# Six-axis collaborative robot arm with air polisher

**Who needs it, and why**
- Contract finishers who polish domed plastic shells, such as helmets, beside their staff. Hand polishing is uneven and tires wrists.
- They run the cells and pay for repairs themselves. A stopped arm stops a line.

**What it must do**
- Carry 5 kg at the tool face, polisher included, at 850 mm from the base axis.
- Turn each axis at 160°/s or faster, and ±360°, so that programs needn't unwind.
- Return to a point within ±0.05 mm.
- Press the polisher on the work with 10 to 30 N, measured at the tool.
- Hold its load on every axis when power fails.
- Work two shifts a day.

**Limits**
- 26 kg at most, with polisher, air line and mounting.
- Fixed base within a 220 mm circle on the table, cables aside.
- IP54: polishing dust, paste and splashes, indoors.
- ISO 10218-1 and ISO/TS 15066 for work beside people.

**What it must fit**
- Table: four M8 threads on a 172 mm circle. Air at 6 bar rises through the table about 270 mm from the base axis.
- The arm's own mounting face, shared with other stands: four 8.5 mm holes on a 132 mm circle, an 8 H7 locating hole and an 8 mm slot opposite.
- Tool face: ISO 9409-1-50-4-M6, with an eight-pin M8 socket beside it.
- Control box: 48 V DC, 570 W at most, one cable.

**Repair**
- A failed joint is exchanged on site within an hour, with hand tools.
- Few kinds of spare part.

**Volume and cost**
- 4,000 a year.
- Cost to make: €7,000 at most, without control box.

**Maker**
- A robot builder with machining, sheet metal, electronics assembly and finishing in house. Regular suppliers do castings, forgings, extrusions, mouldings, stampings, springs, weldments, printed parts, gears, motors and bearings.

---

## What the load asks of each axis

The worst case is the arm stretched level. From shoulder to wrist 1 it measures 425 + 392 = 817 mm. The tool face can lie another 141 mm out (99.7 and 99.6 mm, square to each other), so 5 kg there asks 5 × 9.81 × 0.958 = 47 N m of the shoulder. The links, estimated at 8.1, 2.9 and 3.0 kg, add about 60 N m, and the conduit with its holders about 5.

| Axis | Worst weight moment | Lasting / peak torque |
|---|---|---|
| Base | none on a level table | 120 / 150 N m |
| Shoulder | about 112 N m | 120 / 150 |
| Elbow | about 47 N m | 120 / 150 |
| Wrist 1 | about 9 N m | 14 / 28 |
| Wrist 2 | about 5 N m | 14 / 28 |
| Wrist 3 | none if centred; the polisher's motor adds 1.5 N m | 14 / 28 |

## Two joint sizes, six modules

| Option | Result |
|---|---|
| One size throughout | Three large joints in the wrist add about 7 kg at 0.82 m: 56 N m more, or 168 N m at the shoulder. Over its peak. |
| A size for each load | Lightest, but more castings, gears, motors and boards to tool and to stock. |
| **Two sizes** | Three large and three small modules. The elbow is stronger than it needs to be. |

The buyer's spares and the cost target decide for two sizes. The elbow's spare weight is the price.

## No backlash, and a hole through the middle

One arc minute of play at the shoulder moves the tool 0.28 mm, against ±0.05 mm allowed. This rules out an ordinary planetary reducer. A strain wave gear of 101:1 drives each joint, and one crossed roller bearing carries its output.

At 180°/s the motor turns at 30 × 101 = 3,030 rpm. The large motor gives 0.135 N m/A × 11 A × 101 × 0.8 = 120 N m. The small motor could give 18 N m, but its gear's average limit is 14.

Motor, gear and brake sit round a hollow shaft. A thin tube, fixed to the slow output, runs back through it. It keeps the wires off the fast shaft and carries the output encoder's ring. A second ring on the shaft reads the motor.

## Holding without power

A sprung pin rises into a three-armed star on the motor shaft; a solenoid holds it clear while power is on. The star sits between friction washers, so a sudden stop slips instead of loading the gear without limit. In the large joint, 260 N × 0.35 × 2 faces × 13 mm = 2.4 N m, or 240 N m at the joint. The small one slips at 36 N m.

With three arms, a joint may turn 120° / 101 = 1.2° before the pin catches. Stretched out, shoulder, elbow and wrist 1 together can drop the tool about 34 mm. A friction disc brake would catch at once, but needs a larger coil to hold it open. The drop can trap a hand under the tool, so the large joints must get the disc brake; its weight, room, heat and share of the 570 W have to be worked out. The wrist's pins catch as late: wrists 1 and 2 together can drop the tool face 1.2° × 199 mm = 4 mm, and the foam's face, 137 mm further out, 7 mm. Whether that can trap a finger has to be worked out before release; if so, they need disc brakes too.

## Seams that come apart on site

Large joints meet the links in V-shaped rims, drawn together by two clamp halves and two M5 screws; a 4 mm dowel clocks them. The same V in the wrist would leave a 45 mm recess, while the gear's screw heads reach out to 49.5 mm. The wrist therefore has a 66 mm spigot with eleven radial M3 screws. One gap in their ring of twelve places clocks the seam.

Rubber rings cover all ten seams. Each lid comes off with three or four screws and bares the drive board with its plugs.

## Links: tube between turned ends

The upper tube is 86 mm across with a 3 mm wall; the forearm is 75 by 2.5. At its bored end the upper tube's wall is 2.5 mm and its section modulus 13,300 mm³, so 150 N m makes 11 MPa, and about three times that beside the dowel's hole. Stiffness matters more: 5 kg bends this tube by only about 0.14 mm at the tool.

One-piece cast links would need two long tools. Tube needs none, and its collars are turned. The ends are bonded over 24 mm and pinned: even 240 N m of twist shears the upper tube's bond at about 1 MPa.

## Air outside, wires inside

The polisher needs an 8 mm hose. The wrist's wire tube has an 8 mm bore, already used by the wires, and a wider one means a larger gear. The hose therefore runs outside in a 32 mm conduit. It is gripped behind the shoulder, slides through a guide before the elbow, and is gripped again on the forearm and at the tool.

If the last grip turned with the tool, wrist 3 would wind the loop up. It runs on an acetal ring instead, and a steel stay, forked round the neck of wrist 3, holds it and the polisher's air inlet still.

Inside, 48 V and a bus pair pass from board to board. Fine-stranded torsion wire crosses the joints, tied on both sides so that no twist reaches a plug.

## Table and tool faces

The table's threads lie on 172 mm, outside the 151 mm foot, so a 192 mm plate joins the two. At the other end, a force sensor of 50 N and 10 N m alone carries the tool plate.

## Materials and processes at 4,000 arms

| Pieces | Material | Process and what it asks |
|---|---|---|
| Joint housings, 24,000 a year | aluminium A380 | Die cast: draft, even walls, stock on turned seats |
| Elbow bend | aluminium A356 | Gravity die cast; its curved hollow needs a sand core |
| Foot, adapter plate, collars, flanges, bearing plates | 6061-T6 | Turned, drilled, milled where needed, anodised |
| Link tubes | 6061-T6 | Drawn tube, ends bored |
| Clamp halves | 6061-T6 | Turned from half-round extrusion |
| Rotor shafts, brake pins | 42CrMo4 | Turned, hardened where they rub, ground |
| Brake stars, clutch plates | spring steel | Stamped, hardened |
| Lids | PC-ABS | Injection moulded in colour, no paint |
| Cable supports, conduit holders | PA6-GF30 | Injection moulded |
| Seam rings, liners | NBR | Moulded |
| Wear rings; swivel ring | PTFE; acetal | Turned |
| Straps; stay | stainless 304; DC01 | Stamped; laser cut and folded |

Gears, motors, bearings, seals, encoder rings, solenoids, force sensor, polisher and air fuse are bought.

## Building and repairing it

Each joint is finished on the bench: shaft and motor, gear, output, brake, encoders, board. The arm then grows from foot to tool, with wires fed through seam by seam. A rubber ring covers each seam as it is closed. The lids follow, and conduit and polisher go on last.

## Check against the brief

| Target | Verdict |
|---|---|
| 5 kg | Not shown: the shoulder's 112 of 120 N m rests on estimated weights, without the elbow's disc brake, and has to be worked out again with both known. Wrist 1 carries it, with 9 of 14 N m and the load's centre at the tool face; the force sensor and the base bearing need proof |
| 850 mm reach | Met: 927 mm from the base axis to the tool face, with the arm level and the tool pointing down |
| 160°/s | Met by drive speed, 180°/s; the 570 W must be shared when several axes lift |
| ±360° | Missed at the elbow, where wrist 2 meets the upper arm at about ±160°, and at the shoulder, where the arm meets the table. The other four joints have no stops. Question to the buyer: will shorter ranges do at these two, which fold the arm rather than wind it up? |
| ±0.05 mm | To be tested |
| 10 to 30 N measured | Range met: 30 N plus about 12 N of tool and plate, of 50 N; accuracy to be tested |
| Holds without power | Missed at the large joints: their pins catch late, and the stretched arm can drop the tool about 34 mm. Disc brakes must cure it, and their weight, room, heat and share of the 570 W have to be worked out. At the wrist the drop is 4 mm, or 7 mm at the foam, and its pins stay in question. The pin brakes slip at 240 and 36 N m, at least twice the loads |
| Two shifts | To be tested, after sums for gear life and hose wear |
| 26 kg | Not shown: 23.5 kg, 2.9 of it estimated, leaves 2.5 kg for the disc brakes, whose weight is still open |
| 220 mm base | Met: 192 mm |
| IP54, ISO 10218-1, ISO/TS 15066 | To be tested; the ISO risk assessment stays open until the disc brakes are in |
| Table, stand and tool faces, socket | Met: 172 and 132 mm bolt circles, 8 mm hole and slot, ISO 9409-1-50-4-M6; the socket stays capped while the polisher's stay is fitted |
| 48 V, 570 W, one cable | 48 V and one cable met; the controller must limit the power, and what the disc brakes leave for the drives isn't known yet |
| Joint exchanged in an hour | To be tested |
| Few kinds of spare | Met: two gear, motor and drive board sizes |
| €7,000 | Not costed; served by two joint sizes, cast housings, tube links and unpainted lids |

Weak spots that stay open:
- At the ends of all ranges the air hose bends to a radius of about 22 to 25 mm, where 48 is usual. A cell that works there all day wears it early, so the loops must be led wider or a hose found that bears this bend. A burst hose can whip at someone, so an air fuse with 8 mm push-in ends comes in the box, and is fitted into the hose just under the table, outside the model. Its closing flow has still to be settled by trial: it must pass the polisher's full flow, yet be shown to close on a break at the hose's bare end by the tool, where the long bore throttles the leak.
- The small gear is rated at about 10 N m at 2,000 rpm; 14 is its highest average. Loads that overhang the tool face shorten its life; by how much must be calculated.
- A 5 kg load alone weighs 49 N, the end of the force sensor's range. Its overload limit must be confirmed with the supplier, as must the base bearing's for about 115 N m of tilt.
- The wrist leads are tied beneath the drive boards, so changing one means lifting a board; the timed joint exchange must include this.

## A tool that drops and a hose that can burst

The model below still has pin brakes in the large joints too. The disc brakes, the question of the wrist's pins, the hose's bends and the air fuse's trial hold up its release, and the buyer's answer on the two short ranges is needed by then too.

design.py (build123d, millimetres) builds the pieces and their assembly, and ends with product, the parts list, where each made piece names the folder of its shop programs. Its other words: bodies: what moves as one, the first standing still; joins: how the copies of a body hold; joints: a tree, each at 0 in the pose drawn; stops: copies that meet at the end of a range; couples: gears, screws, belts and cables; followers: pushed along until they touch; springs: their two ends; order: each copy with the way it comes from, and how far; show: about six seconds of the product at work; stands: false if it is held, hung or bolted down; mounted: what a wall, door or bench holds; yearly: how many are made in a year; spec: the ratings, loads, sizes and flows of such a product; drives: what moves each axis; tools: tool points with their payload; harnesses: wires and cables with their ends, holds and runs, cut to length. Part 1 of 4:

FILE: design.py
"""Six-axis collaborative arm, 5 kg and 850 mm, on an adapter plate, with an air polisher and its conduit."""
import functools
import math
from collections import defaultdict, namedtuple
from types import SimpleNamespace

from build123d import *


# ---------------------------------------------------------------- Axes
SHOULDER_HEIGHT, UPPER_ARM, FOREARM = 162.5, 425, 392.2
WRIST_1_OFFSET, WRIST_2_OFFSET, TOOL_OFFSET = 133.3, 99.7, 99.6
UPPER_OFFSET, FORE_OFFSET = 138, 7  # tube centres beside axis 1
POSE = (-65, 232, 247, 144, 277, -144)  # each housing against its output
RATIO, EFFICIENCY = 101, 0.8  # 200 teeth on the fixed flexspline, 202 on the circular spline

# ---------------------------------------------------------------- Fits and allowances, on the radius
SLIP, LOCATE, BOND, MOULDED_BOND, TIGHT = 0.02, 0.01, 0.03, 0.1, 0.005
PRESS = 0.02  # a pressed dowel's hole is reamed so much under its diameter
SQUEEZE = 0.2  # of springs and rubber against what they press
LEAD = 0.5  # lead-in chamfer
EDGE = 0.3  # lead-in on thin walls
STOCK = 0.6  # on machined faces of die castings
GATE_STOCK = 3  # on the face that takes the gate
DRAFT, DEEP_DRAFT = math.tan(math.radians(1.5)), math.tan(math.radians(1.1))
G_EIGHTH = 9.73  # ISO 228 G1/8
PITCH = {2: 0.4, 3: 0.5, 4: 0.7, 5: 0.8, 6: 1, 8: 1.25, G_EIGHTH: 0.907, 20: 1.5}
CLEAR = {2: 2.4, 3: 3.4, 4: 4.5, 5: 5.5, 6: 6.6, 8: 8.5}


class Sizes(SimpleNamespace):
    """The sizes of one joint. Its axis is z, from the output to the lid; its neck points along x."""

    __hash__ = object.__hash__


Bearing = namedtuple("Bearing", "number bore_r split_r r w")
LARGE = Sizes(
    name="Large", r=58, neck_r=56.5, blend=6, seam=-69.5, mouth=-62.3, neck=68.5, collar=7.1,
    rim=40, rim_slope=20, top=68, top_slope=4, top_r=55, top_round=6, post_r=49, posts=(45, 135, 225, 315),
    # housing walls and seats
    wall=2.7, floor=-23.5, floor_t=6.5, sleeve_t=3, hub_r=22, window=(30, -10, 32),
    # size 25 strain wave gear and its crossed roller bearing
    gear_r=55, race_r=45.5, race_w=19, brim_t=3.5, spline_z=-59.5, spline_r=42.5, spline_t=10, teeth_r=32,
    screw=4, screws=12, outer_r=51, inner_r=37.5, outer_l=30, inner_l=25, inner_seat=-64,
    # frameless motor, shaft and wire tube
    stator_r=42.5, gap_r=26, magnet_r=21, stack_z=-11, stack_l=18, coil_l=5, lead_r=38,
    bearing=Bearing("6805", 12.5, 14.4, 18.5, 7), land_r=14, preload=100, snap_r=19.1, snap_t=1.5, seal_r=16, seal_w=4,
    nose_r=11, cam_flat=10.4, tip_r=10, bore_r=9, clip_r=10.5, clip_t=1.2,
    tube_r=8, tube_bore=13, tube_boss=0, steady=Bearing("6702", 7.5, 8.4, 10.5, 4),
    # brake, encoders and drive board
    pin_r=35, star_hub=15, arm_root=5.4, arm_blend=6, pole_pairs=64, ring_r=28, board_r=53, board_flat=40, board_notch=38, plate_flat=43.5,
    disc_r=15.5, disc_t=0.5, disc_free=1.4, disc_fitted=0.9,  # 260 N: the star slips at 2.4 N m, which is 240 N m at the joint
    pegged={"J8": (21.6, 10.5, 206)}, tube_tails=(29, 24), neck_tails=(25, 21), torque_constant=0.135, amps=11, gear_average=140, peak=150)
SMALL = Sizes(
    name="Small", r=38.5, neck_r=37.5, blend=6, seam=-49.5, mouth=-48.4, neck=50.2, collar=8,
    rim=28, rim_slope=18, top=57, top_slope=0, top_r=36.5, top_round=11, post_r=29.5, posts=(60, 180, 300),
    # housing walls and seats
    wall=2.5, floor=-18.5, floor_t=6, sleeve_t=2.5, hub_r=16, window=(24, -8, 26),
    # size 14 strain wave gear and its crossed roller bearing
    gear_r=35, race_r=27.5, race_w=16, brim_t=2.5, spline_z=-45.5, spline_r=25, spline_t=6.5, teeth_r=18,
    screw=3, screws=8, outer_r=32, inner_r=22, outer_l=25, inner_l=20, inner_seat=-51.5,
    # frameless motor, shaft and wire tube
    stator_r=25, gap_r=15.5, magnet_r=12, stack_z=-7.5, stack_l=10, coil_l=3.5, lead_r=22,
    bearing=Bearing("6803", 8.5, 9.95, 13, 5), land_r=9.5, preload=40, snap_r=13.4, snap_t=1, seal_r=11, seal_w=3,
    nose_r=7.5, cam_flat=7.05, tip_r=7, bore_r=6, clip_r=7.15, clip_t=1,
    tube_r=5.5, tube_bore=8, tube_boss=2, steady=Bearing("6700", 5, 5.7, 7.5, 4),
    # brake, encoders and drive board
    pin_r=21, star_hub=11, arm_root=3.5, arm_blend=3, pole_pairs=32, ring_r=15, board_r=33.5, board_flat=24, board_notch=25, plate_flat=26.5,
    disc_r=11, disc_t=0.3, disc_free=0.8, disc_fitted=0.5,  # 55 N: the star slips at 0.36 N m, which is 36 N m at the joint
    pegged={"J1": (15.6, 10.9, 215), "J2": (22, -4.8, 0)}, tube_tails=(22, 20), neck_tails=(24, 19), torque_constant=0.09, amps=2.5, gear_average=14, peak=28)
LONG_NECK = WRIST_1_OFFSET - FORE_OFFSET + SMALL.seam

# What both sizes share
PLATE_T, DECK_T, PILOT_L, SPLINE_PILOT, WAVE_T = 4.5, 5, 1.5, 2.5, 0.8
CLIP_SHOULDER, TIP_SEAL_H, TIP_GAP, TUBE_COLLAR, TUBE_COLLAR_T, TUBE_BOSS_R = 1.1, 3, 0.8, 4, 1.5, 15
POST_AF, POST_POCKET, BOARD_POST, LID_POST, ENCODER_POST, BOARD_T = 5.5, 7.5, 25, 10, 12, 1.6
BOARD_FLOAT = 0.5  # of the drive board on its studs, each way; support, bond, board and posts stray by 0.1 each
STANDOFFS = {"Board": (BOARD_POST, 10), "Lid": (LID_POST, 6), "Encoder": (ENCODER_POST, 5)}  # body and stud
MOTOR_ANGLE, KEY_ANGLE, BRAKE_ANGLE, SUPPORT_ANGLE, ENCODER_ANGLE, LEAD_SLOT = 95, 155, 210, 235, 262, 12
STAR_T, STAR_ARMS, STAR_TIP_W, STAR_GAP, LINING_T, CLUTCH_T, KEY_PLAY = 1.5, 3, 2, 0.5, 0.5, 0.8, 0.05
PIN_D, PIN_L, PIN_BORE, PIN_HEAD_T, GUIDE_L, BRAKE_STROKE = 7, 9.5, 5.5, 3.8, 10, 2.5
PIN_HEAD_D, PIN_SHOULDER, RETAINER_OFF, ROD_GAP = 5.6, BRAKE_STROKE + 0.3, 5.85, 0.5
# 0.56 N released, under half of what the solenoid holds; 0.34 N engaged, ten times the weight of pin and plunger
SPRING_D, SPRING_WIRE, SPRING_COILS, SPRING_FITTED, SPRING_FREE = 5, 0.3, 9, GUIDE_L - PIN_HEAD_T, 12.5
SOLENOID, SOLENOID_SCREWS, PLUNGER_D, PUSH_ROD_D, ARMATURE_D, ARMATURE_ROOM = (10, 14, 15), 10, 3, 1.5, 5, (-12, -3)
SUPPORT_WALL, SUPPORT_PLAY, SUPPORT_EARS, EAR_R, EAR_H, GUARD_LIP = 1.4, 0.1, (-55, 55), 2.4, 5.5, 0.2
BRIDGE_W, BRIDGE_H, TIE_BAR, TIE_W, TIE_GAP, TIE_HOOK = 3, 2.8, 3.5, 3, 2, 1.2
LEDGE_BLEND, LEDGE_LIFT, SHUT_OFF = 0.7, 0.15, math.tan(math.radians(3))
TIE_TOP = TIE_BAR - 2 * TIE_W * SHUT_OFF
POLE_PAIR, TRACK_SPAN, SENSOR_GAP, RING_T, RING_HUB = 2.56, 3.6, 1.4, 2, 2.5  # the first two are the iC-MU sensor's
ENCODER_HOLES = ((13.5, -9.5), (13.5, 9.5))  # from the rings' track
PEG_D, PEG_BACK, SOCKET_STEP = 1.7, 3.75, 2.5  # Molex Nano-Fit socket: its pegs, how far they stand behind the mouth, and its pitch
ENCODER_NETS = ("+5V", "GND", "MA", "SLI", "SLO", "NERR")

for j in (LARGE, SMALL):
    j.floor_top = j.floor + j.floor_t
    j.race_top = j.floor - j.brim_t
    j.spline_top = j.spline_z + j.spline_t
    j.cam_z, j.cam_top = j.spline_z + 1, j.spline_top + 0.5
    j.clip_groove, j.snap_groove = j.clip_t + 0.1, j.snap_t + 0.1
    j.nose_z = j.cam_z - j.clip_groove - CLIP_SHOULDER
    j.tip_seal_z = j.nose_z - j.seal_w
    j.tip_z = j.tip_seal_z + TIP_GAP
    j.track_r = j.bearing.bore_r - 0.5
    j.front_z = j.floor_top - 0.5 - j.bearing.w
    j.wave_z = j.front_z - WAVE_T
    j.seal_z = j.wave_z - LEAD - j.seal_w
    j.hub_z = j.seal_z - 2
    j.stack_top = j.stack_z + j.stack_l
    j.plate_z = j.stack_top + j.coil_l + 2
    j.sleeve_top = j.plate_z + PILOT_L
    j.post_z = j.sleeve_top + PLATE_T
    j.deck = j.post_z + DECK_T
    j.rear_z = j.deck - 3 - j.bearing.w
    j.star_z = j.deck + STAR_GAP
    j.clutch_z, j.disc_z = j.star_z - LINING_T - CLUTCH_T, j.star_z + STAR_T + LINING_T + CLUTCH_T
    j.clutch_r, j.clip_z = j.disc_r + 0.5, j.disc_z + j.disc_fitted
    j.shaft_top = j.deck + ENCODER_POST - SENSOR_GAP
    j.sensor_r = j.pole_pairs * POLE_PAIR / math.tau - TRACK_SPAN / 2
    j.tube_step, j.ring_z = j.shaft_top + 0.5, j.deck + ENCODER_POST + BOARD_T + SENSOR_GAP
    j.steady_z = j.ring_z + RING_T + 0.5
    j.tube_top = j.steady_z + j.steady.w
    j.support_r, j.tie_r = j.steady.r + SUPPORT_WALL, j.plate_flat - 3
    j.board_z = j.post_z + BOARD_POST
    j.lid_seat = j.board_z + BOARD_T + LID_POST
    j.rated = min(round(j.torque_constant * j.amps * RATIO * EFFICIENCY), j.gear_average)  # the motor's lasting torque, or the gear's highest average

# ---------------------------------------------------------------- Lids and seams
LID_WALL, LID_BEAD, LID_BEAD_H, LID_GAP, LID_RECESS_R = 2, 1.2, 2.4, 0.8, 3.3
CORD, LID_CORD, LID_CORD_SQUEEZED, LID_WASHER_T, LID_HOLE = 1.5, 1.8, 1.42, 0.5, 3.6  # seals and screw holes
# The lid's spigot enters a rebate in the housing and seals there on the radius, so that its height may stray by LID_GAP
REBATE_WALL, REBATE_L, LID_PILOT_L, LID_SPIGOT_L, LID_LIP = 1.2, 5.4, 2, 4.6, 3.8
LID_RIBS, LID_RIB_W, LID_RIB_H = 12, 1.5, 0.25
FLAT_RING_T, WIDE_RING_W, NARROW_RING_W, FORE_SEAM_R = 1.5, 14, 8.8, 46
RING_STRETCH = 0.02  # the flat rings are moulded under size
# V clamps; the radii count inward from the outside of the flat ring
V_TIP, V_ROOT, V_PILOT, V_DOWEL, V_BORE, V_SCREW = 12.3, 15.5, 16, 19.5, 25, 7.2
V_LAND, V_SLOPE, V_RECESS = 2.8, math.tan(math.radians(15)), 1.2
CLAMP_W, CLAMP_GAP, CLAMP_SEAT, CLAMP_POCKET, DOWEL_D = 11.6, 1.2, 6.5, 9, 4
# Screwed wrist seams; the one gap in the ring of screws clocks them
SPIGOT_R, SPIGOT_L, SPIGOT_WALL, RADIAL_Z, RADIAL_SEAT = 33, 8.5, 7, -4.2, 1.8
SUNK_ANGLES, PLAIN_ANGLES = (0, 120, 240), (30, 60, 90, 150, 210, 270, 300, 330)
COLLAR_R = SMALL.r - FLAT_RING_T

# ---------------------------------------------------------------- Foot, tubes and elbow
ADAPTER_R, ADAPTER_T, TABLE_BOLT_R, TABLE_BOLT_ANGLE = 96, 12, 86, 22.5
ADAPTER_BORE_R = 45
FOOT_R, FOOT_SKIRT, FOOT_TOP_R, FOOT_BOLT_R, POCKET_CENTRE, POCKET_W, POCKET_FLOOR = 75.5, 12, 59, 66, 73.5, 30, 24
FOOT_BORE_R, FOOT_ROOF, FOOT_PINS, SOCKET_ANGLE, SOCKET_Z, SOCKET_FACE = 49, 8, (45, 225), 135, 24, 68
FOOT_PIN_D, FOOT_PIN_DEPTH, FOOT_SLOT, FOOT_TIE_R = 8, 9, 2, 37.5
COVER_R, COVER_T, COVER_SEAT, COVER_PLAY, COVER_SCREW_R, COVER_SCREWS = 59.5, 2, 4, 0.3, 55.5, 6
GASKET_BORE_R, GASKET_R, GASKET_T, GASKET_SQUEEZED = 47, 52.3, 2, 1.4
FOOT_H = SHOULDER_HEIGHT + LARGE.seam
FOOT_CEILING = FOOT_H - LARGE.collar - FOOT_ROOF
UPPER_R, FORE_R, UPPER_COLLAR, FORE_COLLAR, WRIST_END_L = 43, 37.5, 22, 23, 3
UPPER_BLEND, FORE_BLEND = 4, 9
UPPER_WALL, FORE_WALL, LAP, LAP_CUT, LAP_BOND = 3, 2.5, 24, 0.5, 0.1  # tube walls; bonded lap, what is bored out of it and its bond line
LAP_PIN_L, LAP_PIN_PLAY = 6, 0.05
UPPER_TUBE_L = UPPER_ARM - 2 * (LARGE.neck + UPPER_COLLAR)
ELBOW_RISE, ELBOW_REACH, ELBOW_END_R = UPPER_OFFSET - FORE_OFFSET + LARGE.seam, 66, 45
ELBOW_WALL, ELBOW_STOCK = 4, 1.5
FORE_TUBE_L = FOREARM - ELBOW_REACH - FORE_COLLAR - SMALL.neck - WRIST_END_L

# ---------------------------------------------------------------- Tool flange; z runs from the tool face to the wrist
REGISTER_R, REGISTER_L, RECESS_R, RECESS_L, TOOL_BOLT_R, TOOL_PIN_D = 31.5, 6.5, 15.75, 6, 25, 6  # ISO 9409-1-50-4-M6
TOOL_R, TOOL_SEAM, TOOL_FLAT, TOOL_FLAT_W, TOOL_LAND = 37.5, TOOL_OFFSET + SMALL.seam, 35, 14, 13
TRACK_R, TRACK_TOP = 36, TOOL_SEAM - SMALL.collar - TOOL_LAND  # the track of the last holder's swivel ring
TOOL_SOCKET_Z = TRACK_TOP + TOOL_LAND / 2
# force sensor and tool board
TOOL_PLATE_T, TOOL_BORE_R, SENSOR_Z, SENSOR_T, SENSOR_R, SENSOR_HUB_R, SENSOR_RIM_R = 9, 31, 14, 8, 27, 11.5, 23
HUB_SCREWS, TOOL_SEAL_R, TOOL_SEAL_Z, TOOL_SEAL_GAP = 8, 19, 11.5, 1.2
SENSOR_PILOT, SENSOR_SPIGOT_R, SENSOR_PIN_D, SENSOR_SLOT, HUB_PINS, RIM_PINS = 2, 6, 3, 1, (22.5,), (45,)
SOCKET_PITCH, COUPLING_PITCH, TOOL_TIE = 0.5, 1, Rot(0, 0, 50) * Pos(4.6, 0)
TOOL_POSTS, TOOL_BOARD_R, TOOL_BOARD_FLAT, TOOL_INLET = (70, 150, 210, 290), 29, 15, (-14.5, 0, 0)
TOOL_NETS, SENSOR_NETS = ("AI2", "AI3", "DI1", "DI0", "VTOOL", "DO1", "DO0", "GND"), ("+5V", "GND", "FT_TX", "FT_RX")

# ---------------------------------------------------------------- Polisher; z runs outward from the tool face
CUP_R, CUP_L, CUP_FLOOR, CUP_BORE_R, CUP_SCREW_Z = 42, 38, 14, 32, 28
CUP_SPIGOT_R = RECESS_R - 0.08  # an easy fit, c9, which takes up the scatter of the dowel's place
PAD_Z, PAD_R, PAD_T, VELOUR_T = 94, 53, 16, 2.5
FOAM_R, FOAM_T, FOAM_CROWN, FOAM_ROUND = 51, 24, 7, 13
POLISHER_TURN = POSE[5]
SHROUD_Z, SKIRT_Z, SHROUD_R, SKIRT_R, RIB_W = 65, 74, 41, 48, 5
SWIVEL_RIBS, SHROUD_RIBS = ((30, 53), (34, 59.5)), ((38, 66.5),)  # radius and z
SPIGOT_END, JOURNAL_R, SWIVEL_R, SWIVEL_PLAY = CUP_L + 2, 20, 26, 0.05  # the journal of the inlet swivel
INLET_Z, INLET_R, INLET_ANGLE, INLET_BOSS_R, BUSH_L, HOSE_D = 54, 43, -4, 10, 20, 8
SCROLL_Z, SCROLL_OFF, SCROLL_BEND, SCROLL_R, SCROLL_FROM, SCROLL_TO = 80, 18, 36, 11, -170, 15  # the exhaust scroll, which grows out of the shroud
CHEST_AT, CHEST_R, CHEST_Z, CHEST_L, REGULATOR_OFF, REGULATOR_R = (54, 10), 14, 66.5, 26, 3.5, 4.5
OUTLET_AT, OUTLET_ANGLE, OUTLET_R, OUTLET_COLLAR = (57.5, 27), 70, 10, 4
NIPPLE_ANGLE, NIPPLE_Z, NIPPLE_BOSS_R = 74, 85.5, 5.5

# ---------------------------------------------------------------- Conduit holders
CONDUIT_R, CONDUIT_WALL, CONDUIT_RIB = 16, 0.5, 1  # a smooth polyurethane sleeve
HOLDER_SIDE, HOLDER_W, HOLDER_RISE, STEM_T, STEM_GAP, LUG_T, SLIT = 40, 24, 45, 10, 8, 3.5, 2
GUIDE_SIDE, GUIDE_R, GUIDE_FLARE = 46, 19, 1  # the holder before the elbow, in which the conduit slides and turns
GUIDE_RISE = HOLDER_RISE + (GUIDE_SIDE - HOLDER_SIDE) / 2
SKEW = 75  # the forearm's holder aims the conduit past the free end of axis 4, so that the wrist turns under its loop
STRAP_T, STRAP_W, STRAP_BEND, LINER_T, LINER_W, LINER_OPEN = 1.5, 18, 1.5, 2, 23, 22
TOOL_STRAP_Z, TOOL_STRAP_ANGLE = 18, 65  # behind the tool face; and so far from the neck of wrist 3 that the holder passes under wrist 1
# The tool flange turns inside the last strap; a stay under the conduit keeps that strap and the polisher's inlet with the housing of wrist 3
TRACK_PLAY, RING_GAP = 0.15, 0.5
STAY_T, STAY_BEND, STAY_W, STAY_FINGER_W, STAY_PLAY, STAY_REACH, STAY_LUG, STAY_RISER = 2, 2, 17.5, 10, 0.2, 10, 8, 8
FORK_BRIDGE, FORK_W, FORK_WRAP, SOCKET_SWEEP = 18, 9, 9, 48.5
LONG_EAR, SHORT_EAR, LONG_BOLT, SHORT_BOLT, EAR_GAP = 23, 17, 15, 11, 0.04  # from the tube's surface

UP = (Align.CENTER, Align.CENTER, Align.MIN)
DOWN = (Align.CENTER, Align.CENTER, Align.MAX)
OUTWARD = (Align.MIN, Align.CENTER)
ALONG_X = Rot(0, 90, 0)


# ================================================================ Features
Drilling = namedtuple("Drilling", "places d depth kind head fine", defaults=("plain", None, None))  # kind: plain, tap, ream, sink; head: (d, depth); fine: a pitch


def spoke(angle, r, z=0):
    return Rot(0, 0, angle) * Pos(r, 0, z)


def around(count, start=0):
    return [start + 360 * k / count for k in range(count)]


def from_above(angles, r, z):
    return [spoke(a, r, z) for a in angles]


def from_below(angles, r, z):
    return [spoke(a, r, z) * Rot(180, 0, 0) for a in angles]


def from_outside(angles, r, z):
    return [spoke(a, r, z) * ALONG_X for a in angles]


Blend = namedtuple("Blend", "radius")  # of a hollow corner


def set_back(before, corner, after):
    """The two points at which a corner's chamfer or blend leaves its sides."""
    size, tip = corner[2], Vector(*corner[:2])
    sides = [(Vector(*other[:2]) - tip).normalized() for other in (before, after)]
    if isinstance(size, Blend):
        size = size.radius / math.tan(math.radians(sides[0].get_angle(sides[1]) / 2))
    return [tuple(tip + side * size)[:2] for side in sides]


def with_neighbours(profile):
    return zip(profile[-1:] + profile[:-1], profile, profile[1:] + profile[:1])


def chamfered(profile):
    """The corners of a closed profile; a third value at a corner is its chamfer, or its Blend."""
    return [point for before, corner, after in with_neighbours(profile) for point in (set_back(before, corner, after) if corner[2:] else [corner])]


def turn(profile, mode=Mode.ADD, at=Location()):
    """Revolves a profile of (radius, z) about the z axis of at."""
    blends = [corner for corner in profile if isinstance(corner[-1], Blend)]
    with BuildSketch(Plane(at * Plane.XZ.location)) as half:
        with BuildLine():
            Polyline(*chamfered([corner[:2] if corner in blends else corner for corner in profile]), close=True)
        make_face()
        for r, z, blend in blends:
            fillet(half.vertices().sort_by_distance((r, z, 0))[0], blend.radius)
    revolve(half.sketch, Axis(at.position, Plane(at).z_dir), mode=mode)


def pitch_of(hole):
    return hole.fine or PITCH[hole.d]


def drilled(hole):
    """The drill's size and full depth: it goes three pitches past a thread, and leaves 0.2 to ream."""
    if hole.kind == "tap":
        return round(hole.d - pitch_of(hole), 2), hole.depth + 3 * pitch_of(hole)
    return round(hole.d - 0.2 * (hole.kind == "ream"), 1), hole.depth


def drill(drillings):
    """Each hole runs down the z axis of its place, and ends in the drill's point."""
    for hole in drillings:
        d, depth = drilled(hole)
        with Locations(*[place * Pos(0, 0, EDGE) for place in hole.places]):
            Cylinder(hole.d / 2, EDGE + hole.depth, align=DOWN, mode=Mode.SUBTRACT)
            if hole.kind == "tap":
                Cylinder(d / 2, EDGE + depth, align=DOWN, mode=Mode.SUBTRACT)
            with Locations((0, 0, -EDGE - depth)):
                Cone(0, d / 2, 0.3 * d, align=DOWN, mode=Mode.SUBTRACT)
            if hole.kind == "sink":
                Cone(hole.d / 2, EDGE + hole.head[0] / 2, EDGE + (hole.head[0] - hole.d) / 2, align=DOWN, mode=Mode.SUBTRACT)
            elif hole.head:
                Cylinder(hole.head[0] / 2, EDGE + hole.head[1], align=DOWN, mode=Mode.SUBTRACT)


def turned(profile, drillings=()):
    with BuildPart() as part:
        turn(profile)
        drill(drillings)
    return part.part


def ring_profile(inner, outer, z0, z1, edge=0):
    return [(r, z, edge) if edge else (r, z) for r, z in ((inner, z0), (outer, z0), (outer, z1), (inner, z1))]


def v_rim(r, depth, way=1):
    """Half of a clamped seam's V, from the seam face to the shoulder behind it."""
    flank = V_LAND + (V_ROOT - V_TIP) * V_SLOPE
    return [(r - V_TIP, 0, EDGE), (r - V_TIP, way * V_LAND), (r - V_ROOT, way * flank), (r - V_ROOT, way * depth)]


def v_socket(r, depth):
    return [(r - V_PILOT, V_RECESS), (r - V_PILOT, 0, EDGE), *v_rim(r, depth)]


def v_spigot(r):
    return [(r - V_PILOT - SLIP, V_RECESS - 0.2, EDGE), (r - V_PILOT - SLIP, 0), *v_rim(r, LARGE.collar, -1)]


def wrist_spigot():
    return [(SPIGOT_R - SPIGOT_WALL, -SPIGOT_L, LEAD), (SPIGOT_R - SLIP, -SPIGOT_L, LEAD), (SPIGOT_R - SLIP, 0)]


def raised(profile, by):
    return [(p[0], p[1] + by, *p[2:]) for p in profile]


def spigot_dowel(r, seam):
    return Drilling([seam * Pos(r - V_DOWEL, 0, V_RECESS - 0.2)], DOWEL_D - PRESS, 7, "ream")


def socket_dowel(r, z=0):
    return Drilling(from_below([0], r - V_DOWEL, z + V_RECESS), DOWEL_D + 0.1, 4.5)


def collar_holes(seam):
    return [Drilling([seam * p for p in from_outside(PLAIN_ANGLES, COLLAR_R, RADIAL_Z)], CLEAR[3], 5, head=(6, RADIAL_SEAT)),
            Drilling([seam * p for p in from_outside(SUNK_ANGLES, COLLAR_R, RADIAL_Z)], CLEAR[3], 5, "sink", (7.1, 0))]


def spigot_holes(z=0):
    return Drilling(from_outside(PLAIN_ANGLES + SUNK_ANGLES, SPIGOT_R, z + RADIAL_Z), 3, SPIGOT_WALL + 1.2, "tap")


def sloped(z, angle):
    """A plane through the joint's axis at z that rises toward the neck."""
    return Plane(Pos(0, 0, z) * Rot(0, -angle, 0))


# ================================================================ Joint housings
def neck_seam(neck):
    return Pos(neck, 0, 0) * ALONG_X


def rim_oval(j, r, lift):
    """Where a cylinder of radius r meets the sloping rim."""
    with BuildSketch(sloped(j.rim + lift, j.rim_slope)) as oval:
        Ellipse(r / math.cos(math.radians(j.rim_slope)), r)
    return oval.sketch


def rebate_oval(j, lift, inset=0):
    """The drafted wall of the rebate that takes the lid; one slide casts it, and it is masked from the paint"""
    return rim_oval(j, j.r - REBATE_WALL + lift * DRAFT - inset, lift)


@functools.cache
def housing_skin(j, neck):
    """The outside of the casting: barrel, neck, their blend and the collar, with stock on the seam faces."""
    shoulder = neck - j.collar + STOCK
    collar_r = j.r - V_TIP + STOCK if j is LARGE else COLLAR_R + 0.2
    end = STOCK + (V_RECESS - 0.2 if j is LARGE else 0)
    with BuildPart() as skin:
        Cylinder(j.r, 4 * j.r, rotation=(0, 0, 180))
        Cylinder(j.neck_r, neck + j.r, rotation=(0, 90, 0), align=UP)
        crotch = [e for e in skin.edges() if e.geom_type not in (GeomType.LINE, GeomType.CIRCLE)]
        fillet(crotch, j.blend)
        split(bisect_by=Plane.YZ.offset(shoulder), keep=Keep.BOTTOM)
        split(bisect_by=Plane.XY.offset(j.mouth - GATE_STOCK), keep=Keep.TOP)
        split(bisect_by=sloped(j.rim, j.rim_slope), keep=Keep.BOTTOM)
        turn([(0, STOCK - j.collar), (collar_r + j.collar * DRAFT, STOCK - j.collar), (collar_r, end), (0, end)], at=neck_seam(neck))
    return skin.part


@functools.cache
def motor_room(j):
    """Cored from the lid end: the lid's rebate, the seats of stator, bearing and seal, and the ribbed moat round the stator's sleeve"""
    high = j.top + 5
    wall_r = j.r - j.wall + (high - j.r - 3) * DEEP_DRAFT
    sleeve_r, sleeve_top = j.stator_r + j.sleeve_t, j.sleeve_top + STOCK
    depth = sleeve_top - j.floor_top
    profile = [(0, high), (wall_r, high), (wall_r - (high - j.floor_top) * DEEP_DRAFT, j.floor_top, LEAD),
               (sleeve_r + depth * DRAFT, j.floor_top, 0.8), (sleeve_r, sleeve_top)]
    z = sleeve_top
    for r, below in ((j.stator_r - STOCK, j.floor_top), (j.bearing.r - STOCK, j.wave_z + STOCK),
                     (j.seal_r - STOCK, j.seal_z + STOCK), (j.track_r + 0.8, j.hub_z)):
        profile += [(r, z), (r - (z - below) * DRAFT, below)]
        z = below
    with BuildPart() as room:
        turn(profile + [(0, j.hub_z)])
        loft([rebate_oval(j, -REBATE_L - j.wall, j.wall), rebate_oval(j, -REBATE_L), rebate_oval(j, -LEAD), rebate_oval(j, LEAD, -LEAD)], ruled=True)
        with BuildSketch(Plane.XY.offset(j.floor_top - 1)):
            with Locations(*from_above(j.posts, j.post_r, 0)):
                boss, web = 2.9 + depth * DRAFT, 1.2 + depth * DRAFT
                half = [(j.stator_r + 0.5 - j.post_r, boss), (1.5, boss), (3.6, web), (j.r - j.post_r, web)]
                Polygon(*[(x, -y) for x, y in half], *half[::-1], align=None)
        extrude(amount=depth + 1, taper=1.5, mode=Mode.SUBTRACT)
    return room.part


@functools.cache
def gear_room(j):
    """Cored from the output end, round the hub of the front bearing"""
    low, seat, relief = j.mouth - GATE_STOCK - 1, j.floor - STOCK, j.floor + 2.5
    return turned([(0, low), (j.gear_r - 0.3, low), (j.gear_r - 0.3 - (seat - low) * DRAFT, seat), (j.race_r + 1, seat),
                   (j.race_r, relief, 0.8), (j.hub_r, relief, 0.8), (j.hub_r - 2, j.hub_z), (0, j.hub_z)])


@functools.cache
def neck_room(j, neck):
    """Cored from the neck down to the barrel's wall, with a window for the wires"""
    bore_r = j.r - V_PILOT - 2.4 if j is LARGE else SPIGOT_R - 0.4
    depth = neck - 0.45 * j.r
    width, low, high = j.window
    with BuildPart() as room:
        turn([(0, 3), (bore_r, 3), (bore_r - depth * DRAFT, -depth), (0, -depth)], at=neck_seam(neck))
        if j is LARGE:
            inner, outer, z = j.r - V_TIP + 1, j.neck_r - 2.7, STOCK + 0.1 - j.collar
            lean = (depth + z) * DRAFT
            turn([(inner, z), (outer, z), (outer - lean, -depth), (inner + lean, -depth)], at=neck_seam(neck))
            with Locations(neck_seam(neck) * Pos(j.r - V_DOWEL, 0, 3)):
                Cone(3.4 + 20 * DRAFT, 3.4, 20, align=DOWN, mode=Mode.SUBTRACT)  # boss of the dowel
        Cylinder(j.r, 4 * j.r, rotation=(0, 0, 180), mode=Mode.SUBTRACT)
        with BuildSketch(Plane.YZ.offset(j.r + 1)):
            with Locations((0, (low + high) / 2)):
                RectangleRounded(width, high - low, 8)
        extrude(amount=-8, taper=2)
    return room.part


@functools.cache
def housing_casting(j, neck):
    rooms = motor_room(j), gear_room(j), neck_room(j, neck)
    skin = housing_skin(j, neck)
    with BuildPart() as casting:
        add(skin)
        for room in rooms:
            add(room, mode=Mode.SUBTRACT)
    return casting.part


def gear_seat(j):
    """The turned contour of the output end."""
    return [(j.r + 1, j.mouth), (j.gear_r, j.mouth, 0.8), (j.gear_r, j.floor), (j.race_r - 0.5, j.floor)]


def motor_seats(j):
    """The turned contour of the lid end."""
    return [(j.post_r + 4.2, j.sleeve_top), (j.stator_r, j.sleeve_top, LEAD), (j.stator_r, j.stack_z), (j.stator_r - 3, j.stack_z),
            (j.bearing.r + 2, j.stack_z), (j.bearing.r + 2, j.floor_top + 1.5), (j.bearing.r, j.floor_top - LEAD), (j.bearing.r, j.wave_z),
            (j.seal_r, j.wave_z, EDGE), (j.seal_r, j.seal_z), (j.track_r + 0.5, j.seal_z)]


def neck_contour(j):
    """The turned contour of the neck, from its outside inward."""
    if j is LARGE:
        return [(j.r + 4, -j.collar), *v_spigot(j.r)[::-1], (j.r - V_BORE - 2, V_RECESS - 0.2)]
    return [(j.r + 4, -j.collar), (COLLAR_R, -j.collar), (COLLAR_R, 0), (SPIGOT_R, 0, LEAD), (SPIGOT_R, -SPIGOT_L - 0.5), (SPIGOT_R - 2, -SPIGOT_L - 0.5)]


def waste(contour, z):
    """Closes a turned contour toward the tool's side."""
    return [(contour[0][0], z), *contour, (contour[-1][0], z)]


def housing_holes(j, neck):
    return [Drilling(from_below(around(j.screws), j.outer_r, j.floor), j.screw, j.floor_t + 1.8, "tap"),
            Drilling(from_above(j.posts, j.post_r, j.sleeve_top), 3, 7, "tap"),
            *([spigot_dowel(j.r, neck_seam(neck))] if j is LARGE else collar_holes(neck_seam(neck)))]


def housing(j, neck):
    casting = housing_casting(j, neck)
    with BuildPart() as part:
        add(casting)
        turn(waste(gear_seat(j), j.mouth - 5), Mode.SUBTRACT)
        turn(waste(motor_seats(j), j.sleeve_top + 2), Mode.SUBTRACT)
        turn(waste(neck_contour(j), 5), Mode.SUBTRACT, neck_seam(neck))
        drill(housing_holes(j, neck))
    return part.part


def make_large_housing():
    return housing(LARGE, LARGE.neck)


def make_small_housing():
    return housing(SMALL, SMALL.neck)


def make_long_housing():
    return housing(SMALL, LONG_NECK)


# ================================================================ Lids
def lid_crown(j, rim, top_r, inset=0):
    with BuildPart() as crown:
        with BuildSketch(sloped(j.top - inset, j.top_slope)) as top:
            Circle(top_r)
        loft([rim, top.sketch], ruled=True)
        fillet(crown.faces().filter_by(GeomType.PLANE).sort_by(Axis.Z)[-1].edges(), j.top_round - inset)
    return crown.part


def lid_spigot(j):
    """The pilot's ribs centre the lid, and lead a push on it into the housing; the seal is stretched round the step below them"""
    with BuildPart() as spigot:
        loft([rebate_oval(j, -LID_PILOT_L), rebate_oval(j, LID_GAP)])
        with BuildSketch() as ribbed:
            Circle(j.r - REBATE_WALL - LID_RIB_H)
            with PolarLocations(j.r - REBATE_WALL, LID_RIBS, 180 / LID_RIBS):
                Rectangle(LID_WALL, LID_RIB_W)
        extrude(ribbed.sketch, 2 * j.r, mode=Mode.INTERSECT)
        loft([rebate_oval(j, lift, LID_CORD_SQUEEZED) for lift in (-LID_SPIGOT_L, 0)])
    return spigot.part


@functools.cache
def lid_skin(j):
    crown, spigot = lid_crown(j, rim_oval(j, j.r, LID_GAP + 0.5), j.top_r), lid_spigot(j)
    with BuildPart() as skin:
        add(crown)
        extrude(rim_oval(j, j.r + LID_BEAD, LID_GAP), LID_BEAD_H, dir=(0, 0, 1))
        add(spigot)
        with Locations(*from_above(j.posts, j.post_r, j.lid_seat + LID_WALL)):
            Cone(LID_RECESS_R, LID_RECESS_R + 20 * DRAFT, 20, align=UP, mode=Mode.SUBTRACT)
    return skin.part


@functools.cache
def lid_room(j):
    """The hollow and the screw holes"""
    mouth = j.r - LID_LIP
    crown = lid_crown(j, rim_oval(j, mouth, -LID_SPIGOT_L - 1), min(j.top_r - LID_WALL, mouth - LEAD), LID_WALL)
    with BuildPart() as room:
        add(crown)
        with BuildSketch(Plane.XY.offset(j.lid_seat + 20)):
            with Locations(*from_above(j.posts, j.post_r + 6, 0)):
                SlotCenterToCenter(12, 2 * (LID_RECESS_R + LID_WALL))
        extrude(amount=-20, taper=1.5, mode=Mode.SUBTRACT)
        with Locations(*from_above(j.posts, j.post_r, j.lid_seat)):
            Cylinder(LID_HOLE / 2, LID_WALL, align=UP)
    return room.part


def lid(j):
    skin, room = lid_skin(j), lid_room(j)
    with BuildPart() as part:
        add(skin)
        add(room, mode=Mode.SUBTRACT)
    return part.part


def make_large_lid():
    return lid(LARGE)


def make_small_lid():
    return lid(SMALL)


def lid_seal_depth(j):
    return LID_PILOT_L + LID_CORD / 2 / math.cos(math.radians(j.rim_slope))


def lid_seal_radii(j):
    r = j.r - REBATE_WALL - lid_seal_depth(j) * DRAFT - LID_CORD_SQUEEZED / 2
    return r, r / math.cos(math.radians(j.rim_slope))


def make_lid_seal(j):
    """An O-ring as it lies round the lid's spigot"""
    r, long_r = lid_seal_radii(j)
    with BuildPart() as part:
        with BuildLine() as path:
            EllipticalCenterArc((0, 0), long_r, r, 0, arc_size=360)
        with BuildSketch(Plane.XZ):
            with Locations((long_r, 0)):
                Circle(LID_CORD / 2)
        sweep(path=path.line)
    return part.part


def make_lid_washer():
    """Seals a lid's screw"""
    return turned(ring_profile(1.6, 3, 0, LID_WASHER_T))


# ================================================================ Gear and output
def make_flexspline(j):
    """Hat shape: brim, diaphragm and barrel; its teeth and those of the circular spline are drawn as plain bands"""
    bore, band = j.teeth_r - 0.8, j.teeth_r - 0.05
    return turned([(bore, j.cam_z), (band, j.cam_z), (band, j.spline_top), (bore + 0.5, j.spline_top + 1), (bore + 0.5, j.floor - 1.1),
                   (j.race_r + 1, j.floor - 1.1), (j.race_r + 1, j.race_top), (j.gear_r - LOCATE, j.race_top), (j.gear_r - LOCATE, j.floor, LEAD),
                   (j.race_r + 1, j.floor), (j.race_r, j.floor - 0.6), (bore, j.floor - 0.6)],
                  [Drilling(from_above(around(j.screws), j.outer_r, j.floor), CLEAR[j.screw], j.brim_t)])


def output_screws(j):
    return around(j.screws, 180 / j.screws)


def make_circular_spline(j):
    return turned(ring_profile(j.teeth_r + 0.05, j.spline_r - LOCATE, j.spline_z, j.spline_top, LEAD),
                  [Drilling(from_above(output_screws(j), j.inner_r, j.spline_top), CLEAR[j.screw], j.spline_t)])


def shaft_flat(j):
    return j.nose_r - 0.6


def make_wave_generator(j):
    """The cam with its thin ball bearing, drawn round"""
    r = j.teeth_r - 0.85
    with BuildPart() as part:
        turn([(0, j.cam_z), (r, j.cam_z, LEAD), (r, j.cam_top, LEAD), (0, j.cam_top)])
        with BuildSketch(Plane.XY.offset(j.cam_z)):
            Circle(j.nose_r)
            with Locations((j.cam_flat + SLIP, 0)):
                Rectangle(2, j.r, align=OUTWARD, mode=Mode.SUBTRACT)
            with PolarLocations(0.6 * r, 8):
                Circle(r / 11)
        extrude(amount=j.spline_t, mode=Mode.SUBTRACT)
    return part.part


def make_outer_race(j):
    low, middle = j.race_top - j.race_w, j.race_top - j.race_w / 2
    r = j.race_r + 0.04
    return turned([(r, low), (j.gear_r - LOCATE, low, EDGE), (j.gear_r - LOCATE, j.race_top, LEAD), (r, j.race_top),
                   (r, middle + 2), (r + 2, middle), (r, middle - 2)],
                  [Drilling(from_above(around(j.screws), j.outer_r, j.race_top), CLEAR[j.screw], j.race_w)])


def inner_race_holes(j):
    return [Drilling(from_below(output_screws(j), j.inner_r, j.spline_top), j.screw, 3 * j.screw, "tap")]


def make_inner_race(j):
    middle, rim = j.race_top - j.race_w / 2, j.spline_top - SPLINE_PILOT
    return turned([(j.teeth_r + 1, j.spline_top), (j.spline_r, j.spline_top), (j.spline_r, rim, EDGE), (j.race_r, rim, LEAD),
                   (j.race_r, middle - 2), (j.race_r + 2, middle), (j.race_r, middle + 2), (j.race_r, j.race_top - 1),
                   (j.teeth_r + 1, j.race_top - 1, LEAD)], inner_race_holes(j))


def flange_face(j):
    """The outer face of the output flange's web."""
    return j.seam + V_RECESS if j is LARGE else j.inner_seat


def tube_seat(j):
    return flange_face(j) - j.tube_boss


def wear_ring_z(j):
    return j.seam + CLAMP_W / 2 + 0.1 if j is LARGE else j.seam


def form_ring_z(j):
    return j.mouth + 2


def output_flange_profile(j):
    disc_r, top, groove, pocket = j.gear_r - 0.2, form_ring_z(j) + 2.2, form_ring_z(j), j.tip_r + TIP_SEAL_H
    seam = v_socket(j.r, wear_ring_z(j) - j.seam) if j is LARGE else [(SPIGOT_R - SPIGOT_WALL, j.inner_seat - j.seam), *wrist_spigot()]
    root = j.gear_r - CORD + 0.2
    boss = [(TUBE_BOSS_R, tube_seat(j)), (TUBE_BOSS_R, flange_face(j))] if j.tube_boss else []
    return [(j.tube_r, tube_seat(j), EDGE), *boss, *raised(seam, j.seam), (disc_r, wear_ring_z(j), EDGE),
            (disc_r, groove - 1), (root, groove - 1), (root, groove + 1), (disc_r, groove + 1), (disc_r, top, EDGE),
            (j.spline_r, top, EDGE), (j.spline_r, j.spline_z), (j.teeth_r + 0.5, j.spline_z), (j.teeth_r - 2, j.nose_z),
            (pocket, j.nose_z, EDGE), (pocket, j.tip_seal_z), (j.tube_r, j.tip_seal_z)]


def output_flange_holes(j):
    through = Drilling(from_below(output_screws(j), j.inner_r, flange_face(j)), CLEAR[j.screw], j.spline_z - flange_face(j))
    if j is LARGE:
        return [through._replace(head=(7.5, j.inner_seat - flange_face(j))), socket_dowel(j.r, j.seam)]
    return [through, spigot_holes(j.seam)]


def make_large_output_flange():
    return turned(output_flange_profile(LARGE), output_flange_holes(LARGE))


def make_small_output_flange():
    return turned(output_flange_profile(SMALL), output_flange_holes(SMALL))


def wire_tube_profile(j):
    """Its seat and its wide collar are bonded to the output flange, and cure on a mandrel that runs true to the flange.
    Its stepped end takes the output encoder's ring against the shoulder, and runs in the bearing of the cable support."""
    face, bore, seat, collar = tube_seat(j), j.tube_bore / 2, j.steady.bore_r - LOCATE, j.tube_r + TUBE_COLLAR
    return [(bore, face - TUBE_COLLAR_T, 1), (collar, face - TUBE_COLLAR_T, EDGE), (collar, face), (j.tube_r - BOND, face),
            (j.tube_r - BOND, j.tube_step), (seat, j.tube_step), (seat, j.tube_top, EDGE), (bore, j.tube_top, EDGE)]


def make_large_wire_tube():
    return turned(wire_tube_profile(LARGE))


def make_small_wire_tube():
    return turned(wire_tube_profile(SMALL))


def wear_ring_profile(j):
    return ring_profile(j.gear_r - 0.15, j.r - FLAT_RING_T, wear_ring_z(j), j.mouth - 0.1)


def make_large_wear_ring():
    return turned(wear_ring_profile(LARGE))


def make_small_wear_ring():
    return turned(wear_ring_profile(SMALL))


def make_o_ring(bore_r):
    with BuildPart() as part:
        Torus(bore_r + CORD / 2, CORD / 2)
    return part.part


# ================================================================ Motor
def make_stator(j):
    """The stack, with a potted end winding on each side."""
    inner, outer, r = j.gap_r + 1, j.stator_r - 2, j.stator_r - BOND
    low, high = j.stack_z - j.coil_l, j.stack_top + j.coil_l
    return turned([(j.gap_r, j.stack_z), (inner, j.stack_z), (inner, low, 1), (outer, low, 1), (outer, j.stack_z), (r, j.stack_z, LEAD),
                   (r, j.stack_top), (outer + 1, j.stack_top), (outer + 1, high, LEAD), (inner, high, 1), (inner, j.stack_top), (j.gap_r, j.stack_top)])


def make_rotor(j):
    return turned(ring_profile(j.magnet_r, j.gap_r - 0.5, j.stack_z, j.stack_top, LEAD))


def rotor_adapter_profile(j):
    low = j.stack_z - 2
    return [(j.land_r, low, LEAD), (j.magnet_r + 1.2, low, EDGE), (j.magnet_r + 1.2, j.stack_z), (j.magnet_r - BOND, j.stack_z),
            (j.magnet_r - BOND, j.stack_top, LEAD), (j.land_r, j.stack_top, EDGE)]


def make_large_rotor_adapter():
    return turned(rotor_adapter_profile(LARGE))


def make_small_rotor_adapter():
    return turned(rotor_adapter_profile(SMALL))


def shaft_seats(j):
    """What is ground, as (radius, from, to): the press seat of the wave generator, the tracks of both seals and both journals."""
    journal, step_up = j.bearing.bore_r + TIGHT, j.front_z - LEAD
    return [(j.tip_r, j.tip_z, j.nose_z), (j.nose_r + 2 * TIGHT, j.nose_z, j.cam_top), (j.track_r, j.cam_top, step_up),
            (journal, step_up, j.front_z + j.bearing.w), (journal, j.rear_z, j.clutch_z)]


def shaft_profile(j, grinding_stock=0):
    (tip, *_), (seat, *_), (track, *_), (journal, step_up, front), _ = ((r + grinding_stock, low, high) for r, low, high in shaft_seats(j))
    nose, land, collar, stop, clip = j.nose_r - SLIP, j.land_r - BOND, j.land_r + 1.2, j.stack_z - 2, j.clip_z + j.clip_t
    return [(j.bore_r, j.tip_z), (tip, j.tip_z, LEAD), (tip, j.nose_z), (seat, j.nose_z, EDGE),
            (seat, j.cam_z - j.clip_groove), (j.clip_r, j.cam_z - j.clip_groove), (j.clip_r, j.cam_z), (seat, j.cam_z),
            (seat, j.cam_top), (track, j.cam_top, 0.2), (track, step_up), (journal, step_up, EDGE), (journal, front),
            (land, front), (land, stop - 2), (collar, stop - 2), (collar, stop), (land, stop), (land, j.rear_z, EDGE),
            (journal, j.rear_z), (journal, j.clutch_z, EDGE), (nose, j.clutch_z),
            (nose, clip - j.clip_groove), (j.clip_r, clip - j.clip_groove), (j.clip_r, clip), (nose, clip),
            (nose, j.shaft_top, EDGE), (j.bore_r, j.shaft_top)]


def shaft(j):
    """One flat keys the wave generator, the other the clutch plates and the encoder ring."""
    with BuildPart() as part:
        turn(shaft_profile(j))
        for flat, low, high in ((j.cam_flat, j.nose_z, j.cam_top), (shaft_flat(j), j.clutch_z, j.shaft_top)):
            with Locations((flat, 0, low)):
                Box(2, 2 * j.nose_r, high - low, align=(*OUTWARD, Align.MIN), mode=Mode.SUBTRACT)
    return part.part


def make_large_shaft():
    return shaft(LARGE)


def make_small_shaft():
    return shaft(SMALL)


def raceway(bearing, r):
    middle = bearing.w / 2
    return [(r, middle - 1), (r + 1, middle - 0.8), (r + 1, middle + 0.8), (r, middle + 1)]


def make_bearing_inner(bearing):
    ring = ring_profile(bearing.bore_r, bearing.split_r, 0, bearing.w, 0.2)
    return turned(ring[:2] + raceway(bearing, bearing.split_r) + ring[2:])


def make_bearing_outer(bearing):
    return turned(ring_profile(bearing.split_r + 0.25, bearing.r, 0, bearing.w, 0.2) + raceway(bearing, bearing.split_r + 0.03)[::-1])


def lip_seal(shaft_r, r, w):
    """Its open side, at z = 0, faces the grease."""
    return turned([(shaft_r, 0.5), (shaft_r + 0.8, 0.5), (shaft_r + 1.4, w - 1), (r - 1, w - 1), (r - 1, 0), (r, 0, EDGE), (r, w), (shaft_r + 0.7, w), (shaft_r, 1)])


def make_shaft_seal(j):
    return lip_seal(j.track_r, j.seal_r, j.seal_w)


def make_tip_seal(j):
    """Sits in the output flange, and keeps the gear's grease out of the hollow shaft, and so off encoders and brake."""
    return lip_seal(j.tip_r, j.tip_r + TIP_SEAL_H, j.seal_w)


def make_preload_spring(j):
    """A wave spring under the floating front bearing, drawn as the room it fills"""
    return turned(ring_profile(j.bearing.r - 2.4, j.bearing.r - 0.4, 0, WAVE_T + SQUEEZE))


def open_ring(inner, outer, thickness, gap):
    with BuildPart() as part:
        turn(ring_profile(inner, outer, 0, thickness))
        Box(2 * outer, gap, 4 * thickness, align=(*OUTWARD, Align.CENTER), mode=Mode.SUBTRACT)
    return part.part


def make_snap_ring(j):
    return open_ring(j.bearing.r - 1.4, j.snap_r, j.snap_t, 6)


def bearing_plate_profile(j):
    """The rear bearing is the fixed one: shoulder and snap ring take the wave generator's thrust both ways."""
    seat, hub, low, pocket, groove = j.bearing.r, j.bearing.r + 2.5, j.plate_z - 2, j.rear_z + j.bearing.w, j.rear_z - j.snap_groove
    return [(seat, low, LEAD), (hub, low, EDGE), (hub, j.plate_z), (j.stator_r - LOCATE, j.plate_z, EDGE), (j.stator_r - LOCATE, j.sleeve_top),
            (j.post_r + 3.8, j.sleeve_top, EDGE), (j.post_r + 3.8, j.deck, EDGE), (seat - 1, j.deck), (seat - 1, pocket), (seat, pocket),
            (seat, j.rear_z), (j.snap_r, j.rear_z), (j.snap_r, groove), (seat, groove)]

def encoder_place(j):
    return spoke(ENCODER_ANGLE, j.sensor_r, j.deck)


def retainer_place(j):
    return spoke(BRAKE_ANGLE, j.pin_r + RETAINER_OFF, j.deck)


def bearing_plate_holes(j):
    """For the board's standoffs, for those of the encoder and of the neck lead's tie, and the brake pin's retaining screw and vented guide."""
    return [Drilling(from_above(j.posts, j.post_r, j.deck), CLEAR[3], PLATE_T + DECK_T),
            Drilling([*[encoder_place(j) * Pos(*p) for p in ENCODER_HOLES], Pos(j.tie_r, 0, j.deck), retainer_place(j)], 3, 6, "tap"),
            Drilling(from_above([BRAKE_ANGLE], j.pin_r, j.deck), 2, j.deck - j.plate_z, head=(PIN_D, GUIDE_L))]


def lead_slot_centre(j):
    return j.lead_r + LEAD_SLOT / 2 - 4


def bearing_plate(j):
    with BuildPart() as part:
        turn(bearing_plate_profile(j))
        with BuildSketch(Plane.XY.offset(j.plate_z)):
            with Locations((j.plate_flat, 0)):
                Rectangle(j.r, 2 * j.r, align=OUTWARD)  # way of the wires from the neck
            with Locations(spoke(MOTOR_ANGLE, lead_slot_centre(j) + 15)):
                SlotCenterToCenter(30, LEAD_SLOT)  # way of the motor leads
        extrude(amount=j.deck - j.plate_z, mode=Mode.SUBTRACT)
        with BuildSketch(Plane.XY.offset(j.post_z)):
            with Locations(*from_above(j.posts, j.post_r + 5, 0)):
                SlotCenterToCenter(10, POST_POCKET)
        extrude(amount=DECK_T, mode=Mode.SUBTRACT)
        drill(bearing_plate_holes(j))
        with Locations(spoke(BRAKE_ANGLE, j.pin_r, j.deck)):
            Cone(PIN_D / 2, PIN_D / 2 + EDGE, EDGE, align=DOWN, mode=Mode.SUBTRACT)  # lead-in of the guide
    return part.part


def make_large_bearing_plate():
    return bearing_plate(LARGE)


def make_small_bearing_plate():
    return bearing_plate(SMALL)


# ================================================================ Brake and encoders
def star_tip(j):
    return j.pin_r - PUSH_ROD_D / 2 - ROD_GAP


def star_corners(j):
    """The outline of the brake star, with the radius of each corner. Its tapered arms are springs: one takes the star's own 0.1 J at full speed."""
    leave, half, between = 25, j.arm_root / 2, 180 / STAR_ARMS  # an arm's blend leaves the hub so many degrees beside it
    root, sweep = (j.star_hub - half * math.sin(math.radians(leave))) / math.cos(math.radians(leave)), (between - leave) / 2
    side = [(Pos(root, half), j.arm_blend), (Pos(star_tip(j), STAR_TIP_W / 2), 0.8)]
    arm = [(Pos(p.position.X, -p.position.Y), r) for p, r in side] + side[::-1]
    hub = [(spoke(between + a, j.star_hub / math.cos(math.radians(sweep))), j.star_hub - 0.5) for a in (-sweep, sweep)]
    return [(*tuple((Rot(0, 0, a) * p).position)[:2], r) for a in around(STAR_ARMS) for p, r in arm + hub]


def star_bore(j):
    return 2 * j.nose_r + 0.2


def brake_star(j):
    with BuildPart() as part:
        with BuildSketch() as outline:
            Polygon(*[c[:2] for c in star_corners(j)], align=None)
            for x, y, r in star_corners(j):
                fillet(outline.vertices().sort_by_distance((x, y, 0))[0], r)
            Circle(star_bore(j) / 2, mode=Mode.SUBTRACT)
        extrude(amount=STAR_T)
    return part.part


def make_large_brake_star():
    return brake_star(LARGE)


def make_small_brake_star():
    return brake_star(SMALL)


def make_friction_washer(j):
    return turned(ring_profile(star_bore(j) / 2, j.star_hub, 0, LINING_T))


def clutch_plate(j):
    """Keyed to the shaft's flat, so that only the friction washers slip."""
    with BuildPart() as part:
        Cylinder(j.clutch_r, CLUTCH_T, align=UP)
        with BuildSketch() as bore:
            Circle(j.nose_r + KEY_PLAY)
            with Locations((shaft_flat(j) + KEY_PLAY, 0)):
                Rectangle(2, j.r, align=OUTWARD, mode=Mode.SUBTRACT)
        extrude(bore.sketch, CLUTCH_T, mode=Mode.SUBTRACT)
    return part.part


def make_large_clutch_plate():
    return clutch_plate(LARGE)


def make_small_clutch_plate():
    return clutch_plate(SMALL)


def make_slip_spring(j):
    """The disc spring under the circlip, which presses the clutch plates on the star's friction washers."""
    bore = j.nose_r + 0.1
    return turned([(bore, j.disc_fitted - j.disc_t), (j.disc_r, -SQUEEZE), (j.disc_r, j.disc_t - SQUEEZE), (bore, j.disc_fitted)])


def make_circlip(j):
    return open_ring(j.clip_r, j.nose_r + 2.2, j.clip_t, 2)


def brake_pin_profile(grinding_stock=0):
    """A cup over its spring. The star strikes its solid top, just above the guide; the plunger only pushes on it.
    The head of a screw beside the guide stands over its shoulder, and keeps it in while the drive board is off."""
    r = PIN_D / 2 - 0.03 + grinding_stock
    return [(PIN_BORE / 2, -PIN_L), (r, -PIN_L, EDGE), (r, -PIN_SHOULDER), (PIN_HEAD_D / 2, -PIN_SHOULDER), (PIN_HEAD_D / 2, 0, EDGE),
            (0, 0), (0, -PIN_HEAD_T), (PIN_BORE / 2, -PIN_HEAD_T)]


def make_brake_pin():
    return turned(brake_pin_profile())


def make_brake_spring():
    """Lifts the pin into the star; drawn as the room that its coils fill"""
    return turned(ring_profile(SPRING_D / 2 - SPRING_WIRE, SPRING_D / 2, 0, SPRING_FITTED))


def solenoid_holes():
    return [Drilling(from_above((90, 270), SOLENOID_SCREWS / 2, 0), 2, 4.5, "tap")]


def plunger_profile(play=0, travel=0):
    rod, armature, stem = (d / 2 + play for d in (PUSH_ROD_D, ARMATURE_D, PLUNGER_D))
    tip, low, high = DECK_T - BOARD_POST, ARMATURE_ROOM[0], ARMATURE_ROOM[1] - BRAKE_STROKE + travel
    return [(0, tip), (rod, tip, 0.2), (rod, low), (armature, low), (armature, high), (stem, high), (stem, 2.5, EDGE), (0, 2.5)]


def make_solenoid():
    """Screwed under the drive board; its two solder pins aren't drawn"""
    with BuildPart() as part:
        Box(*SOLENOID, align=DOWN)
        fillet(part.edges().filter_by(Axis.Z), 1.5)
        turn(plunger_profile(0.05, BRAKE_STROKE), Mode.SUBTRACT)
        drill(solenoid_holes())
    return part.part


def make_plunger():
    """Pulled in, so that the pin is clear of the star; its stem frees the joint by hand."""
    return turned(plunger_profile())


def motor_ring_holes(j):
    return [Drilling(from_outside([0], j.nose_r + RING_HUB, j.shaft_top - RING_T - 1.5), 2, RING_HUB + 0.2, "tap")]


def make_motor_ring(j):
    """Its hub stands on the circlip, with a set screw on the shaft's flat."""
    low, hub, back = j.clip_z + j.clip_t, j.nose_r + RING_HUB, j.shaft_top - RING_T
    return turned([(j.nose_r, low, EDGE), (hub, low), (hub, back), (j.ring_r, back), (j.ring_r, j.shaft_top), (j.nose_r, j.shaft_top)], motor_ring_holes(j))


def output_ring_holes(j):
    return [Drilling(from_outside([0], j.steady.bore_r + RING_HUB, (j.tube_step + j.ring_z) / 2), 2, RING_HUB + 0.2, "tap")]


def make_output_ring(j):
    """Its hub stands on the wire tube's shoulder, which sets the sensor's gap, and is held by a set screw."""
    bore, hub, back = j.steady.bore_r, j.steady.bore_r + RING_HUB, j.ring_z + RING_T
    return turned([(bore, j.tube_step), (hub, j.tube_step), (hub, j.ring_z), (j.ring_r, j.ring_z), (j.ring_r, back),
                   (j.steady.split_r, back), (j.steady.split_r, j.steady_z), (bore, j.steady_z)], output_ring_holes(j))


# ================================================================ Boards
def encoder_notch(j):
    return j.sensor_r + 13


def support_screws(j):
    return from_above(SUPPORT_EARS, j.support_r + EAR_R + 0.2, 0)


def socket_pegs(x, y, angle, pins=2):
    return [Pos(x, y) * Rot(0, 0, angle) * Pos(-PEG_BACK, side * (pins - 1) * SOCKET_STEP / 2) for side in (-1, 1)]
